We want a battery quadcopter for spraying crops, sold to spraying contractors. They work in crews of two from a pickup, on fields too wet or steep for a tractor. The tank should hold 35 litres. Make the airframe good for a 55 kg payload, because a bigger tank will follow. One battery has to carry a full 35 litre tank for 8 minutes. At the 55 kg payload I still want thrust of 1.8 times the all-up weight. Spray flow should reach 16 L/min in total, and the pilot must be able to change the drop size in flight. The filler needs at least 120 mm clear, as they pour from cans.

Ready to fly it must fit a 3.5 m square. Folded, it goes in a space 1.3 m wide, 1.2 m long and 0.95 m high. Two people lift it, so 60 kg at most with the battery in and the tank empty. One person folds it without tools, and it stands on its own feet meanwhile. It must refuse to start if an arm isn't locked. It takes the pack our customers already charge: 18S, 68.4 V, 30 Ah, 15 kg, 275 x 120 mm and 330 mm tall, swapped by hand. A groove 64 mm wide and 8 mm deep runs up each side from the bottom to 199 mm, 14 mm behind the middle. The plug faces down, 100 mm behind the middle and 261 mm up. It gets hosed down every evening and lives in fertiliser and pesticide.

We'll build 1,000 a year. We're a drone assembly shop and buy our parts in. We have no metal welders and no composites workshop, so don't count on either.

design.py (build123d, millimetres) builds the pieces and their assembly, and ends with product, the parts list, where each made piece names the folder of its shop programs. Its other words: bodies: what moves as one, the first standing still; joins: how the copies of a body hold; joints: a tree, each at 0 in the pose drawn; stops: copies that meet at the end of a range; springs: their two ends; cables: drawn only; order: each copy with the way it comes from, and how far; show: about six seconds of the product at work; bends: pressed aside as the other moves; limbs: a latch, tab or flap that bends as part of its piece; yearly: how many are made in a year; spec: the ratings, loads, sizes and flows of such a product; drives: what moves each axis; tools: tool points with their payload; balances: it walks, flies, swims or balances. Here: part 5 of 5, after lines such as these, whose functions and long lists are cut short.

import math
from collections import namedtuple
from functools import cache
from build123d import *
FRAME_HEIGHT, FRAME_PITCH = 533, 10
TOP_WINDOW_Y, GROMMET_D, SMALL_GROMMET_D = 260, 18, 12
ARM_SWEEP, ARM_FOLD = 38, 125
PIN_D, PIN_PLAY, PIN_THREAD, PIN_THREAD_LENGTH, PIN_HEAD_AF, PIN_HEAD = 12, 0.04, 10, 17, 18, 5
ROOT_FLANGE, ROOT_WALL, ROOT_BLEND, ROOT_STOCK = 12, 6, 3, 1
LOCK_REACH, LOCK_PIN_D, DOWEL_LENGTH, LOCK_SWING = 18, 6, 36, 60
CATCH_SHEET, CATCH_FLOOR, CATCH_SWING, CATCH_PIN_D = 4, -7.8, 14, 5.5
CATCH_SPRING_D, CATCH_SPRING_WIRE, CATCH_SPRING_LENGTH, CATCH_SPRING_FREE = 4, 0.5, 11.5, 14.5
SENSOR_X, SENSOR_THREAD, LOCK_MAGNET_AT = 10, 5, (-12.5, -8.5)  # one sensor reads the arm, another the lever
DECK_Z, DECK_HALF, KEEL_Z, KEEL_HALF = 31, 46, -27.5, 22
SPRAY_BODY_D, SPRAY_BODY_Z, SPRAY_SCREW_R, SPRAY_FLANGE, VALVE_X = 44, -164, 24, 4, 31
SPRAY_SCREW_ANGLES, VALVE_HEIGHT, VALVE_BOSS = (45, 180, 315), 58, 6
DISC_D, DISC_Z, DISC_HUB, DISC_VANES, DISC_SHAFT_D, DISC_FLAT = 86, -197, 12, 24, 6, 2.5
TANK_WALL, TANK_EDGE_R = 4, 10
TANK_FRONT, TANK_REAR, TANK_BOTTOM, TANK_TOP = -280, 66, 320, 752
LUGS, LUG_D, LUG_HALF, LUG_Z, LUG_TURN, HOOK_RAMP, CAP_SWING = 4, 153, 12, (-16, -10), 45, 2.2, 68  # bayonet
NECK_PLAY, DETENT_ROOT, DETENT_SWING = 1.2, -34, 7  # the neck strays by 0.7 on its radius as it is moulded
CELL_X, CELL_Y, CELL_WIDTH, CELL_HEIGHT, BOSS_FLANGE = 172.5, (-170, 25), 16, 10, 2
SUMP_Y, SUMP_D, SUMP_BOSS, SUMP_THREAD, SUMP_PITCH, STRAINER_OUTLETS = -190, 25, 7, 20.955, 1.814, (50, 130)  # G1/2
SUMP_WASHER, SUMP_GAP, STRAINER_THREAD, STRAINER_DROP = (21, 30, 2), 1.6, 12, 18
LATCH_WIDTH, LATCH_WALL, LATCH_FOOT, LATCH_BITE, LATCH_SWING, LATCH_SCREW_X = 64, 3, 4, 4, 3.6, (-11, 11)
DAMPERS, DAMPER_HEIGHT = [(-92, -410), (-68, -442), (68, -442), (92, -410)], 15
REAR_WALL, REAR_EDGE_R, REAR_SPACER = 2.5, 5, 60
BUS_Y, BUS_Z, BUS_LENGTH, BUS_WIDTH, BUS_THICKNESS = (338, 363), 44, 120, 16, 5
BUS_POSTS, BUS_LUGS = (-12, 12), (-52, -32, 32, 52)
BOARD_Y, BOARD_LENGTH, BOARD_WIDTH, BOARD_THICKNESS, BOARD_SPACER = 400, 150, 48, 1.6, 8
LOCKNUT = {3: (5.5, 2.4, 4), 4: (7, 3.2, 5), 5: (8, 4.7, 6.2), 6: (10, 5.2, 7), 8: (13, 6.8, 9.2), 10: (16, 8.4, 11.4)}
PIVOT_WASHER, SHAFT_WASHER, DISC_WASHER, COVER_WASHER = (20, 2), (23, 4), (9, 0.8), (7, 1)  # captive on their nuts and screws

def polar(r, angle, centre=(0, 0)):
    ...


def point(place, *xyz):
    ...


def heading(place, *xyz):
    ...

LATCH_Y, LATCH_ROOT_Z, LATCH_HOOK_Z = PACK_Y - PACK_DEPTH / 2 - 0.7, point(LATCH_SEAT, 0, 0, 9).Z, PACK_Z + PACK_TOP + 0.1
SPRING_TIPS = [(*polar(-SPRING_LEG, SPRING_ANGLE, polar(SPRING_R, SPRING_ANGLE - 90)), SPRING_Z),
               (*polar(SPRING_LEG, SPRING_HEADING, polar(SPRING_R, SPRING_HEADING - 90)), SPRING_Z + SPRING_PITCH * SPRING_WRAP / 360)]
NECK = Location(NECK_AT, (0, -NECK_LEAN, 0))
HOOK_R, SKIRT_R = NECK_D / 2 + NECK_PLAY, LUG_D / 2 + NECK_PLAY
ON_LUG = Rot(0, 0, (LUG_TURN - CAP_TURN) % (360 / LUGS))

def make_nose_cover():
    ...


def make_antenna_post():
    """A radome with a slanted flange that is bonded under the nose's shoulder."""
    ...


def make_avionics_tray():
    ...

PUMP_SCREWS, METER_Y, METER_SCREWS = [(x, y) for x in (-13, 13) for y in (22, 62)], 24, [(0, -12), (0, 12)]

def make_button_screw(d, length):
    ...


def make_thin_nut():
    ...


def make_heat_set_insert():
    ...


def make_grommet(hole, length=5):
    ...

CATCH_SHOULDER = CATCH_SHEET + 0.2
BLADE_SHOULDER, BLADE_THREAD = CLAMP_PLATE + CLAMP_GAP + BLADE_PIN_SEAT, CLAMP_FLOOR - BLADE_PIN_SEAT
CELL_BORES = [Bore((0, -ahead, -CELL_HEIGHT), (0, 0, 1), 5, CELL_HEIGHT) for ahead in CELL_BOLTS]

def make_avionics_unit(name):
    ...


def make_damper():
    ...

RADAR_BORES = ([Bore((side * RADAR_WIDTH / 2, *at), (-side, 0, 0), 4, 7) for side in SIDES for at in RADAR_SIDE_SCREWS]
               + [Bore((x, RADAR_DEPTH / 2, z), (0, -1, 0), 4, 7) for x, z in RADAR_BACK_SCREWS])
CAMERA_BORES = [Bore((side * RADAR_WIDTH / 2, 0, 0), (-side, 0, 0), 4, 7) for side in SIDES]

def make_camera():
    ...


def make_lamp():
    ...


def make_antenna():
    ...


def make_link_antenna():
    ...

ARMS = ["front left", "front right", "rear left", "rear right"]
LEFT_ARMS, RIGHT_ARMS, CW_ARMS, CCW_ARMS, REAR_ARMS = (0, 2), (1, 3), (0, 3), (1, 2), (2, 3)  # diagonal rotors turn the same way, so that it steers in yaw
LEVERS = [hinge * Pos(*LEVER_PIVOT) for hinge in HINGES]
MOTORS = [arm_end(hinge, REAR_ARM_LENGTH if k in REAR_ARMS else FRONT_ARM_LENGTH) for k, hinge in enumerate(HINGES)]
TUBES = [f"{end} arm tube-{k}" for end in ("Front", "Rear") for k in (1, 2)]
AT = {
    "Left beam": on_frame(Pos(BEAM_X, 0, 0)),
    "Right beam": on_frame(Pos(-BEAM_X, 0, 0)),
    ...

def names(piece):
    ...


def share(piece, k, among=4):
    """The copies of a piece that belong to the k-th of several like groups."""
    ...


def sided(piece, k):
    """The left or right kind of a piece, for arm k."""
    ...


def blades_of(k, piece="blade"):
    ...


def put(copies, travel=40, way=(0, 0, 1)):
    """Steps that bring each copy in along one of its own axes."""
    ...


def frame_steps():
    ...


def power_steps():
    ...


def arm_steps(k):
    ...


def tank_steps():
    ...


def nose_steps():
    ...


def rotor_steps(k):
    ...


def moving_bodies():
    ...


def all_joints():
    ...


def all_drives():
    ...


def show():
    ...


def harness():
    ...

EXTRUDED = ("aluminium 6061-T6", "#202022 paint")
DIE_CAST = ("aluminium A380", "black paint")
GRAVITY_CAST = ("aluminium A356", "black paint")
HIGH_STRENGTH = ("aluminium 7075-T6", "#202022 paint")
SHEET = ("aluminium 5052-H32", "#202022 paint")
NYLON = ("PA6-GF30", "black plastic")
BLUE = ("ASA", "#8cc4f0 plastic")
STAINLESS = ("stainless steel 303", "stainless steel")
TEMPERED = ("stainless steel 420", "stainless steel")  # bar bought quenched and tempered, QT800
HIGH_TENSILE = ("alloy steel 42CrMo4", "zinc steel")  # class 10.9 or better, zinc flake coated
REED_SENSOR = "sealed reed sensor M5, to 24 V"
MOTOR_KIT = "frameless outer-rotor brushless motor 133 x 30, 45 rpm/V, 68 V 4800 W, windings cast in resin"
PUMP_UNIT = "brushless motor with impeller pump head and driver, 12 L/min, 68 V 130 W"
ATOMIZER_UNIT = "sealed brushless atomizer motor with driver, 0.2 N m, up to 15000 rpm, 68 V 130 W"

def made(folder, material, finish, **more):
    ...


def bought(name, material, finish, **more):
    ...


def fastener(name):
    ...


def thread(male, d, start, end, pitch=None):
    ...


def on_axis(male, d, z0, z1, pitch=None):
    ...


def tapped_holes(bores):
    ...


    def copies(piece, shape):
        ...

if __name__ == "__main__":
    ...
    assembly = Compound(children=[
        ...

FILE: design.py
        *copies("Camera", make_camera()),  # Camera
        *copies("Sensor screw", make_button_screw(4, 8)),  # Sensor screw
        *copies("Damper", make_damper()),  # Damper
        *copies("Damper screw", make_button_screw(3, 6)),  # Damper screw
        *copies("Avionics tray", make_avionics_tray()),  # Avionics tray
        *copies("Tray grommet", make_grommet(SMALL_GROMMET_D)),  # Tray grommet
        *copies("Flight controller", make_avionics_unit("Flight controller")),  # Flight controller
        *copies("Positioning unit", make_avionics_unit("Positioning unit")),  # Positioning unit
        *copies("Bus hub", make_avionics_unit("Bus hub")),  # Bus hub
        *copies("Receiver", make_avionics_unit("Receiver")),  # Receiver
        *copies("Power module", make_avionics_unit("Power module")),  # Power module
        *copies("Avionics screw", make_button_screw(3, 6)),  # Avionics screw
        *copies("Nose cover", make_nose_cover()),  # Nose cover
        *copies("Nose insert", make_heat_set_insert()),  # Nose insert
        *copies("Nose screw", make_button_screw(3, 16)),  # Nose screw
        *copies("Antenna post", make_antenna_post()),  # Antenna post
        *copies("Antenna", make_antenna()),  # Antenna
        *copies("Link antenna", make_link_antenna()),  # Link antenna
        *copies("Lamp", make_lamp()),  # Lamp
        *copies("Lamp nut", make_thin_nut()),  # Lamp nut
    ])

product = {
    "name": "Agricultural spraying quadcopter",
    "yearly": 1000,
    "pieces": {
        "Left beam": made("left_beam", *EXTRUDED),
        "Right beam": made("right_beam", *EXTRUDED),
        "Cross beam": made("cross_beam", *EXTRUDED),
        "Middle beam": made("middle_beam", *EXTRUDED),
        "Left hinge root": made("left_hinge_root", *GRAVITY_CAST),
        "Right hinge root": made("right_hinge_root", *GRAVITY_CAST),
        "Root dowel": fastener("ISO2338 6x10"),
        "Left arm clip": made("left_arm_clip", *NYLON),
        "Right arm clip": made("right_arm_clip", *NYLON),
        "Clip pad": made("clip_pad", "rubber EPDM", "dark grey rubber"),
        "Clip limiter": bought("split spring compression limiter 6.4 x 8 x 4", "stainless steel 304", "stainless steel"),
        "Frame bolt": bought("ISO4762 M8x60 10.9", *HIGH_TENSILE),
        "Middle bolt": fastener("ISO7380 M6x45"),
        "Beam bolt": bought("ISO4762 M8x50 10.9", *HIGH_TENSILE),
        "Clip bolt": fastener("ISO7380 M6x40"),
        "Clip nut": fastener("ISO7040 M6"),
        "Beam nut": bought("ISO7040 M8", *HIGH_TENSILE),
        "Battery guide": made("battery_guide", *NYLON),
        "Guide screw": fastener("ISO7380 M4x8"),
        "Battery latch": made("battery_latch", *NYLON),
        "Latch screw": fastener("ISO7380 M5x20"),
        "Leg socket": made("leg_socket", *DIE_CAST),
        "Leg socket screw": fastener("ISO4762 M5x12"),
        "Skid": made("skid", *EXTRUDED),
        "Foot": made("foot", "rubber EPDM", "black rubber"),
        "Leg bolt": fastener("ISO4762 M5x40"),
        "Leg nut": fastener("ISO7040 M5"),
        "Front tee": made("front_tee", *NYLON),
        "Front tee cap": made("front_tee_cap", *NYLON),
        "Rear tee": made("rear_tee", *NYLON),
        "Rear tee cap": made("rear_tee_cap", *NYLON),
        "Front brace": made("front_brace", *EXTRUDED),
        "Rear brace": made("rear_brace", *EXTRUDED),
        "Tee screw": fastener("ISO7380 M4x16"),
        "Brace bolt": fastener("ISO7380 M4x35"),
        "Tee nut": fastener("ISO10511 M4"),
        "Arm sleeve": made("arm_sleeve", *DIE_CAST),
        "Hinge bush": bought("flanged bronze bush 12 x 17 x 12", "phosphor bronze", "bronze"),
        "Striker pin": bought("hardened dowel pin ISO 8734 6 x 36", "stainless steel 420", "stainless steel"),
        "Arm magnet": {"bought": "MAGNET 5x2"},
        "Sleeve screw": fastener("ISO7380 M4x6"),
        "Pivot pin": made("pivot_pin", *TEMPERED),
        "Pivot nut": bought("nylon-insert locknut M10 with captive washer", *STAINLESS, threads=[on_axis(False, PIN_THREAD, 0, LOCKNUT[PIN_THREAD][2])]),
        "Lock lever": made("lock_lever", *DIE_CAST),
        "Lock spring": made("lock_spring", "stainless spring steel 301", "stainless steel", flexible=True),
        "Lock magnet": {"bought": "MAGNET 3x2"},
        "Safety catch": made("safety_catch", "stainless steel 304", "black paint"),
        "Catch spring": made("catch_spring", "stainless steel 304", "stainless steel"),
        "Catch screw": bought("shoulder screw DIN 923 M4 x 4, with locking patch", "stainless steel 304", "stainless steel", threads=[on_axis(True, 4, -CATCH_SHOULDER, -CATCH_SHOULDER - 6)]),
        "Lever pin": bought("hardened dowel pin ISO 8734 6 x 36", "stainless steel 420", "stainless steel"),
        "Stop screw": fastener("ISO4026 M6x8"),
        "Arm sensor": bought(REED_SENSOR, "stainless steel 304", "stainless steel", grams=2, threads=[on_axis(True, SENSOR_THREAD, 0, 0.6 - ROOT_WALL)]),
        "Lock sensor": bought(REED_SENSOR, "stainless steel 304", "stainless steel", grams=2, threads=[on_axis(True, SENSOR_THREAD, 0, 0.6 - ROOT_WALL)]),
        "Front arm tube": bought("roll-wrapped carbon tube 45 x 41 x 690, cut and drilled by its supplier", "carbon fibre", "#1c1c1e plastic", grams=290),
        "Rear arm tube": bought("roll-wrapped carbon tube 45 x 41 x 716, cut and drilled by its supplier", "carbon fibre", "#1c1c1e plastic", grams=300),
        "Motor mount": made("motor_mount", *EXTRUDED),
        "Pinch screw": fastener("ISO4762 M5x16"),
        "Anti-twist screw": fastener("ISO4026 M5x8"),
        "Motor base": made("motor_base", *DIE_CAST),
        "Motor screw": fastener("ISO4762 M5x10"),
        "Bearing outer ring": {"bought": "BEARING 6003"},  # ordered as 6003-2RS, with rubber seals
        "Bearing inner ring": {"bought": "BEARING 6003"},
        "Wave washer": bought("bearing preload wave washer 28.4 x 34.2 x 0.4, 100 N at 2 mm", "spring steel", "blackened steel", flexible=True),
        "Inner spacer": made("inner_spacer", "aluminium 6061-T6", "aluminium"),
        "Motor shaft": made("motor_shaft", *STAINLESS),
        "Stator": bought(MOTOR_KIT, "copper", "copper", grams=1240),
        "Magnet ring": bought(MOTOR_KIT, "steel", "black paint", grams=580),
        "Motor bell": made("motor_bell", *DIE_CAST),
        "Shaft screw": bought("socket cap screw M8x16 with locking patch and captive heavy washer DIN 6340", *STAINLESS, threads=[on_axis(True, 8, -SHAFT_WASHER[1], -16)]),
        "Speed controller": bought("potted field-oriented speed controller, 68 V 120 A, 200 A peak, CAN, IPX7", "aluminium", "#202022 paint", grams=290),
        "Controller screw": fastener("ISO4762 M4x10"),
        "Motor cover": made("motor_cover", *NYLON),
        "Motor cover screw": fastener("ISO7380 M4x8"),
        "Keel plate": made("keel_plate", *SHEET),
        "Keel screw": fastener("ISO7380 M4x10"),
        "Blade clamp": made("blade_clamp", *HIGH_STRENGTH),
        "Clamp plate": made("clamp_plate", *HIGH_STRENGTH),
        "Hub screw": fastener("ISO4762 M5x45"),
        "CW blade": made("cw_blade", *NYLON),
        "CCW blade": made("ccw_blade", *NYLON),
        "CW spar": made("cw_spar", *NYLON),
        "CCW spar": made("ccw_spar", *NYLON),
        "Blade bush": made("blade_bush", "brass C360", "brass"),
        "Friction ring": {"bought": "ORING 22x2"},
        "Blade washer": made("blade_washer", "PTFE", "dark grey plastic"),
        "Blade screw": bought("low-head shoulder screw 10 x 25, M8 x 8, class 12.9, zinc flake, with locking patch", *HIGH_TENSILE, threads=[on_axis(True, 8, -BLADE_SHOULDER, -BLADE_SHOULDER - BLADE_THREAD)]),
        "Stalk grommet": bought("split cable grommet for a 12 mm hole", "rubber EPDM", "black rubber"),
        "Stalk socket": made("stalk_socket", *NYLON),
        "Stalk socket screw": fastener("ISO7380 M4x12"),
        "Stalk": made("stalk", *EXTRUDED),
        "Stalk bolt": fastener("ISO4762 M3x30"),
        "Stalk nut": fastener("ISO10511 M3"),
        "Atomizer housing": made("atomizer_housing", *NYLON),
        "Atomizer motor": bought(ATOMIZER_UNIT, "aluminium", "#202022 paint", grams=140, threads=[thread(False, 10, (VALVE_X, 0, VALVE_BOSS), (VALVE_X, 0, -SPRAY_FLANGE), 1)]),
        "Atomizer shaft": bought(ATOMIZER_UNIT, "stainless steel 304", "stainless steel", grams=16, threads=[on_axis(False, 3, DISC_Z - SPRAY_BODY_Z + 0.3, DISC_Z - SPRAY_BODY_Z + 9)]),
        "Feed gasket": made("feed_gasket", "rubber EPDM", "black rubber"),
        "Feed ring": made("feed_ring", "acetal (POM)", "black plastic"),
        "Atomizer screw": fastener("TAPPING 2.9x19"),
        "Anti-drip valve": bought("anti-drip check valve 0.3 bar, M10 x 1, with hose tail and union nut", "PP", "black plastic", grams=14, threads=[on_axis(True, 10, VALVE_BOSS, -SPRAY_FLANGE, 1)]),
        "Spray disc": made("spray_disc", "acetal (POM)", "black plastic"),
        "Disc screw": bought("button head screw M3x8 with large captive washer", *STAINLESS, threads=[on_axis(True, 3, -DISC_WASHER[1], -8)]),
        "Tank": made("tank", "HDPE", "#eeeeee plastic"),
        "Tank insert": bought("blind spin-weld boss with a stainless M6 insert", "HDPE", "#eeeeee plastic", grams=5, threads=[on_axis(False, 6, BOSS_FLANGE, -10)]),
        "Load cell": bought("sealed bending-beam load cell 60 x 16 x 10, 750 N, with bus converter", "stainless steel 304", "blackened steel", grams=55, threads=tapped_holes(CELL_BORES)),
        "Tank bolt": fastener("ISO7380 M6x16"),
        "Cell bolt": fastener("ISO4762 M5x65"),
        "Tank cap": made("tank_cap", "PP", "black plastic"),
        "Cap seal": made("cap_seal", "foam", "black rubber"),
        "Cap vent": bought("snap-in breather vent for a 12 mm hole", "PP", "black plastic", grams=4),
        "Sump boss": bought("spin-weld boss G1/2", "HDPE", "#eeeeee plastic", threads=[on_axis(False, SUMP_THREAD, -SUMP_BOSS, TANK_WALL, SUMP_PITCH)]),
        "Sump washer": bought("flat sealing washer G1/2, 21 x 30 x 2", "rubber EPDM", "black rubber"),
        "Strainer": bought("bowl strainer, 50 mesh, with swivel nipple G1/2 and drain plug", "PP", "black plastic", grams=50, threads=[on_axis(True, SUMP_THREAD, 0, STRAINER_THREAD, SUMP_PITCH)]),
        "Level sensor": bought("capacitive level sensor 12 V", "PBT-GF30", "black plastic", grams=18, threads=[on_axis(True, 6, 0, -8)]),
        "Pump bracket": made("pump_bracket", *SHEET),
        "Pump bracket screw": fastener("ISO7380 M6x10"),
        "Pump": bought(PUMP_UNIT, "PP-GF30", "black plastic", grams=420, threads=[thread(False, 4, (*at, 0), (*at, 9)) for at in PUMP_SCREWS]),
        "Impeller": bought(PUMP_UNIT, "PP-GF30", "grey plastic", grams=70),
        "Flow meter": bought("two-channel ultrasonic flow meter 12 V, with a second bus socket", "PP-GF30", "black plastic", grams=190, threads=[thread(False, 4, (*at, 0), (*at, 9)) for at in METER_SCREWS]),
        "Pump screw": fastener("ISO7380 M4x10"),
        "Rear deck": made("rear_deck", *SHEET),
        "Rear deck screw": fastener("ISO7380 M4x10"),
        "Battery socket": bought("potted battery connector 350 A, 600 A for 30 s, with floating anti-spark contacts", "PA6-GF30 V0", "black plastic", grams=260, threads=[thread(False, 6, (x, y, BUS_Z), (x, y, BUS_Z - 11)) for x in BUS_POSTS for y in BUS_Y]),
        "Battery socket screw": fastener("ISO7380 M4x16"),
        "Battery socket nut": fastener("ISO10511 M4"),
        "Beam grommet": bought("sleeve grommet for an 18 mm hole, 16 long", "rubber EPDM", "black rubber"),
        "Deck grommet": bought("cable grommet for an 18 mm hole", "rubber EPDM", "black rubber"),
        "Bus bar": made("bus_bar", "copper", "tin"),
        "Feed lug": bought("angled crimp cable lug M6, 2.5 mm2", "copper", "tin"),
        "Bus bar screw": fastener("ISO7380 M6x12"),
        "Power lug": bought("crimp cable lug M5, 10 mm2", "copper", "tin"),
        "Terminal screw": fastener("ISO4762 M5x6"),
        "Board spacer": bought("hex spacer M3 x 8, male-female", "brass", "nickel", threads=[on_axis(True, 3, 0, -6), on_axis(False, 3, BOARD_SPACER, BOARD_SPACER - 6)]),
        "Distribution board": made("distribution_board", "FR4", "green plastic"),
        "Board screw": fastener("ISO7380 M3x6"),
        "Cover spacer": bought("hex spacer M3 x 60, male-female", "stainless steel 304", "stainless steel", threads=[on_axis(True, 3, 0, -6), on_axis(False, 3, REAR_SPACER, REAR_SPACER - 7)]),
        "Rear cover": made("rear_cover", *BLUE),
        "Bay seal": made("bay_seal", "foam", "black rubber"),
        "Socket seal": made("socket_seal", "foam", "black rubber"),
        "Rear cover screw": bought("button head screw M3x8 with captive sealing washer", *STAINLESS, threads=[on_axis(True, 3, -COVER_WASHER[1], -8)]),
        "Radar bracket": made("radar_bracket", *SHEET),
        "Radar bracket screw": fastener("ISO7380 M3x6"),
        "Radar": bought("obstacle radar 24 GHz, 12 V 3 W, IP67", "PC", "dark grey plastic", grams=140, threads=tapped_holes(RADAR_BORES)),
        "Rear radar screw": fastener("ISO7380 M4x8"),
        "Battery": bought("lithium battery pack 18S 68.4 V 30 Ah with protection board, fuse, switch and thermistor", "PC-ABS", "#262628 plastic", grams=15000),
        "Lower shell": made("lower_shell", *BLUE),
        "Lower shell screw": fastener("ISO7380 M4x20"),
        "Left sensor bracket": made("left_sensor_bracket", *SHEET),
        "Right sensor bracket": made("right_sensor_bracket", *SHEET),
        "Yoke screw": fastener("ISO7380 M4x12"),
        "Yoke nut": fastener("ISO10511 M4"),
        "Camera": bought("pilot camera 12 V 2 W, IP67", "PC", "black plastic", grams=70, threads=tapped_holes(CAMERA_BORES)),
        "Sensor screw": fastener("ISO7380 M4x8"),
        "Damper": bought("rubber bobbin mount 12 x 15, M3 both ends", "rubber NR", "black rubber", grams=4, threads=[on_axis(False, 3, 0, 5), on_axis(False, 3, DAMPER_HEIGHT, DAMPER_HEIGHT - 5)]),
        "Damper screw": fastener("ISO7380 M3x6"),
        "Avionics tray": made("avionics_tray", *SHEET),
        "Tray grommet": bought("split cable grommet for a 12 mm hole", "rubber EPDM", "black rubber"),
        "Flight controller": bought("flight controller with three inertial units, 5 V 4 W, four motor ports, IP67", "aluminium", "dark grey paint", grams=90),
        "Positioning unit": bought("two-antenna RTK receiver 5 V 2 W, IP67", "aluminium", "dark grey paint", grams=35),
        "Bus hub": bought("CAN hub with isolated ports 12 V, IP67", "aluminium", "dark grey paint", grams=30),
        "Receiver": bought("radio and video link 12 V 4 W, IP67", "aluminium", "dark grey paint", grams=40),
        "Power module": bought("power module 68 V to 12 V 3 A and 5 V 3 A, IP67", "aluminium", "dark grey paint", grams=35),
        "Avionics screw": fastener("ISO7380 M3x6"),
        "Nose cover": made("nose_cover", *BLUE),
        "Nose insert": {"bought": "INSERT M3x4"},
        "Nose screw": fastener("ISO7380 M3x16"),
        "Antenna post": made("antenna_post", *BLUE),
        "Antenna": bought("helical GNSS antenna 22 x 42", "PC", "black plastic", grams=18),
        "Link antenna": bought("self-adhesive dipole antenna 60 x 12, 2.4 and 5.8 GHz", "PC", "black plastic", grams=4),
        "Lamp": bought("sealed LED spotlight 12 V 6 W", "aluminium", "chrome", grams=40, threads=[on_axis(True, 10, 0, -11)]),
        "Lamp nut": fastener("ISO4035 M10"),
    },
    "bodies": moving_bodies(),
    "joins": [
        *[[f"Arm sleeve-{k + 1}", copy, how] for k in range(4) for piece, how in (("Hinge bush", "press"), ("Striker pin", "press"), ("Arm magnet", "glue")) for copy in share(piece, k)],
        *[[f"{a}-{k + 1}", f"{b}-{k + 1}", how] for k in range(4) for a, b, how in (("Stator", "Motor base", "glue"), ("Magnet ring", "Motor bell", "glue"), ("Lock magnet", "Lock lever", "glue"))],
        *[[f"{piece}-{k + 1}", tube, how] for k, tube in enumerate(TUBES) for piece, how in (("Arm sleeve", "glue"), ("Motor mount", "clamp"))],
        *[[share("Bearing outer ring", k)[1], f"Motor base-{k + 1}", "press"] for k in range(4)],
        *[[*pair, "overmould"] for k in range(4) for blade, spar, bush in zip(blades_of(k), blades_of(k, "spar"), share("Blade bush", k))
          for pair in ((spar, bush), (blade, spar), (blade, bush))],
        *[[o_ring, f"Blade clamp-{k + 1}", "press"] for k in range(4) for o_ring in share("Friction ring", k)],
        *[[pin, sided("hinge root", k), "press"] for k in range(4) for pin in share("Lever pin", k) + share("Root dowel", k)],
        *[[f"Clip pad-{k + 1}", sided("arm clip", k), "glue"] for k in range(4)],
        *[[limiter, sided("arm clip", k), "press"] for k in range(4) for limiter in share("Clip limiter", k)],
        *[[foot, f"Skid-{k + 1}", "press"] for k in range(2) for foot in share("Foot", k, 2)],
        *[[grommet, seat, "press"] for grommet, seat in zip(names("Beam grommet") + names("Deck grommet"), ("Left beam-1", "Right beam-1", "Rear deck-1", "Rear deck-1"))],
        ["Tray grommet-1", "Avionics tray-1", "press"], *[[f"Stalk grommet-{k - 1}", f"Motor mount-{k + 1}", "press"] for k in REAR_ARMS],
        *[[insert, "Tank-1", "weld"] for insert in names("Tank insert")],
        *[[insert, "Nose cover-1", "press"] for insert in names("Nose insert")],  # knurled and melted in
        *[[f"Antenna post-{k}", other, "glue"] for k in (1, 2) for other in ("Nose cover-1", f"Antenna-{k}")],
        *[[antenna, "Nose cover-1", "glue"] for antenna in names("Link antenna")],
        ["Sump boss-1", "Tank-1", "weld"], ["Cap seal-1", "Tank cap-1", "press"], ["Cap vent-1", "Tank cap-1", "snap"],
        ["Bay seal-1", "Rear deck-1", "glue"], ["Socket seal-1", "Battery socket-1", "glue"]],
    # Screws that have no locknut go in with thread locker. Each pivot nut is set so that its arm swings without end play.
    # The cap's hooks leave the lugs at 17 degrees, and it then lifts off. With its arm folded, a lock lever rests 2 degrees past 0 on a lug of the hinge root.
    "joints": all_joints(),

    "limbs": [{"name": "battery latch", "of": "Battery latch-1", "box": [(-LATCH_WIDTH, LATCH_Y - 16, LATCH_ROOT_Z + 3), (LATCH_WIDTH, LATCH_Y + 10, LATCH_HOOK_Z + 40)],
               "at": (0, LATCH_Y - LATCH_WALL / 2, LATCH_ROOT_Z + 3), "axis": (1, 0, 0), "range": [0, LATCH_SWING]},
              {"name": "cap detent", "of": "Tank cap-1", "box": [(71, -29, LUG_Z[0] - 1), (84, 4.1, LUG_Z[1] + 7)],
               "at": point(AT["Tank cap"][0] * ON_LUG, *polar(SKIRT_R + 1.7, DETENT_ROOT + 2), LUG_Z[1]), "axis": heading(NECK, 0, 0, -1), "range": [0, DETENT_SWING]}],
    "stops": [stop for k, arm in enumerate(ARMS) for stop in (
        {"joint": f"{arm} fold", "at": 0, "between": [f"Arm sleeve-{k + 1}", share("Stop screw", k)[0]]},
        {"joint": f"{arm} fold", "at": ARM_FOLD, "between": [TUBES[k], f"Clip pad-{k + 1}"]},
        {"joint": f"{arm} lock", "at": 0, "between": [f"Lock lever-{k + 1}", f"Striker pin-{k + 1}"]},
        {"joint": f"{arm} lock", "at": LOCK_SWING, "between": [f"Lock lever-{k + 1}", sided("hinge root", k)]},
        *[{"joint": f"{arm} catch", "at": at, "between": [f"Safety catch-{k + 1}", f"Lock lever-{k + 1}"]} for at in (0, CATCH_SWING)])]
    + [{"joint": "cap", "at": 0, "between": ["Tank cap-1", "Tank-1"]}, {"joint": "battery", "at": 0, "between": ["Battery-1", "Battery guide-1"]}],
    "bends": [[f"Clip pad-{k + 1}", TUBES[k]] for k in range(4)],
    "springs": [spring for k, arm in enumerate(ARMS) for spring in (
        {"copy": f"Lock spring-{k + 1}", "from": ["frame", point(LEVERS[k], *SPRING_TIPS[0])], "to": [f"{arm} lever", point(LEVERS[k], *SPRING_TIPS[1])]},
        {"copy": f"Catch spring-{k + 1}", "from": [f"{arm} lever", AT["Catch spring"][k].position], "to": [f"{arm} safety catch", point(AT["Catch spring"][k], 0, 0, CATCH_SPRING_LENGTH)]})],
    "drives": all_drives(),
    "tools": [{"on": "Tank-1", "at": (0, -100, FRAME_HEIGHT), "payload_kg": 55}],  # the airframe's rating; this tank takes 35 L
    "balances": True,
    # 68.4 V, 200 A in a hover at 110 kg, 270 A at rated torque, 600 A for seconds: pack (with its fuse), socket, bus bars. A 10 mm2 pair runs from the bars to each speed controller.
    # Three 10 mm2 phase leads go on to its stator (85 A rated, 158 A peak). Each controller has a CAN lead of its own from the flight controller, apart from the spray gear.
    # 68.4 V, 8 A, 13 A at most: bus bars, distribution board. Each pump and each atomizer has its own driver, 4 A fuse, 5 A latching plug, and one cable for power and the spray bus.
    # 12 V, 0.5 A: the board's converter, for the rear radar, the flow meter with the level sensor behind it, and the rear lock sensors.
    # 68.4 V, 2 A fused: the trunk cable to the power module, whose 12 V link takes the spray bus and the rear lock signals on to an isolated port of the bus hub.
    # 12 V, 3 A and 5 V, 3 A: the power module, for front radar, camera, lamps, receiver, load cells, flight controller, positioning unit and front lock sensors.
    # Stop: each hinge's arm and lock sensors lie in series, and the flight controller will not arm until all eight close; the speed controllers stop when their CAN signal ends; the pack's switch cuts everything.
    "cables": harness(),
    "order": [*frame_steps(), *power_steps(), *[step for k in range(4) for step in arm_steps(k)], *tank_steps(), *nose_steps(), *put("Rear cover", 70),
              *put("Rear cover screw", 10), *[step for k in range(4) for step in rotor_steps(k)], *put("Battery", 500)],
    "show": show(),
    "spec": {"grams": 50000, "volts": 68.4,  # 35 kg aircraft and 15 kg pack, tank empty
             "loads": [{"on": "Motor mount-1", "newtons": 600, "way": (0, 0, 1), "at": point(MOTORS[0], 0, 0, DECK_Z)}],
             "flows": [{"of": "water", "bar": 1.5, "in": (0, SUMP_Y, TANK_BOTTOM), "out": point(valve, 0, 0, -3), "bore": 6} for valve in AT["Anti-drip valve"]]},
}
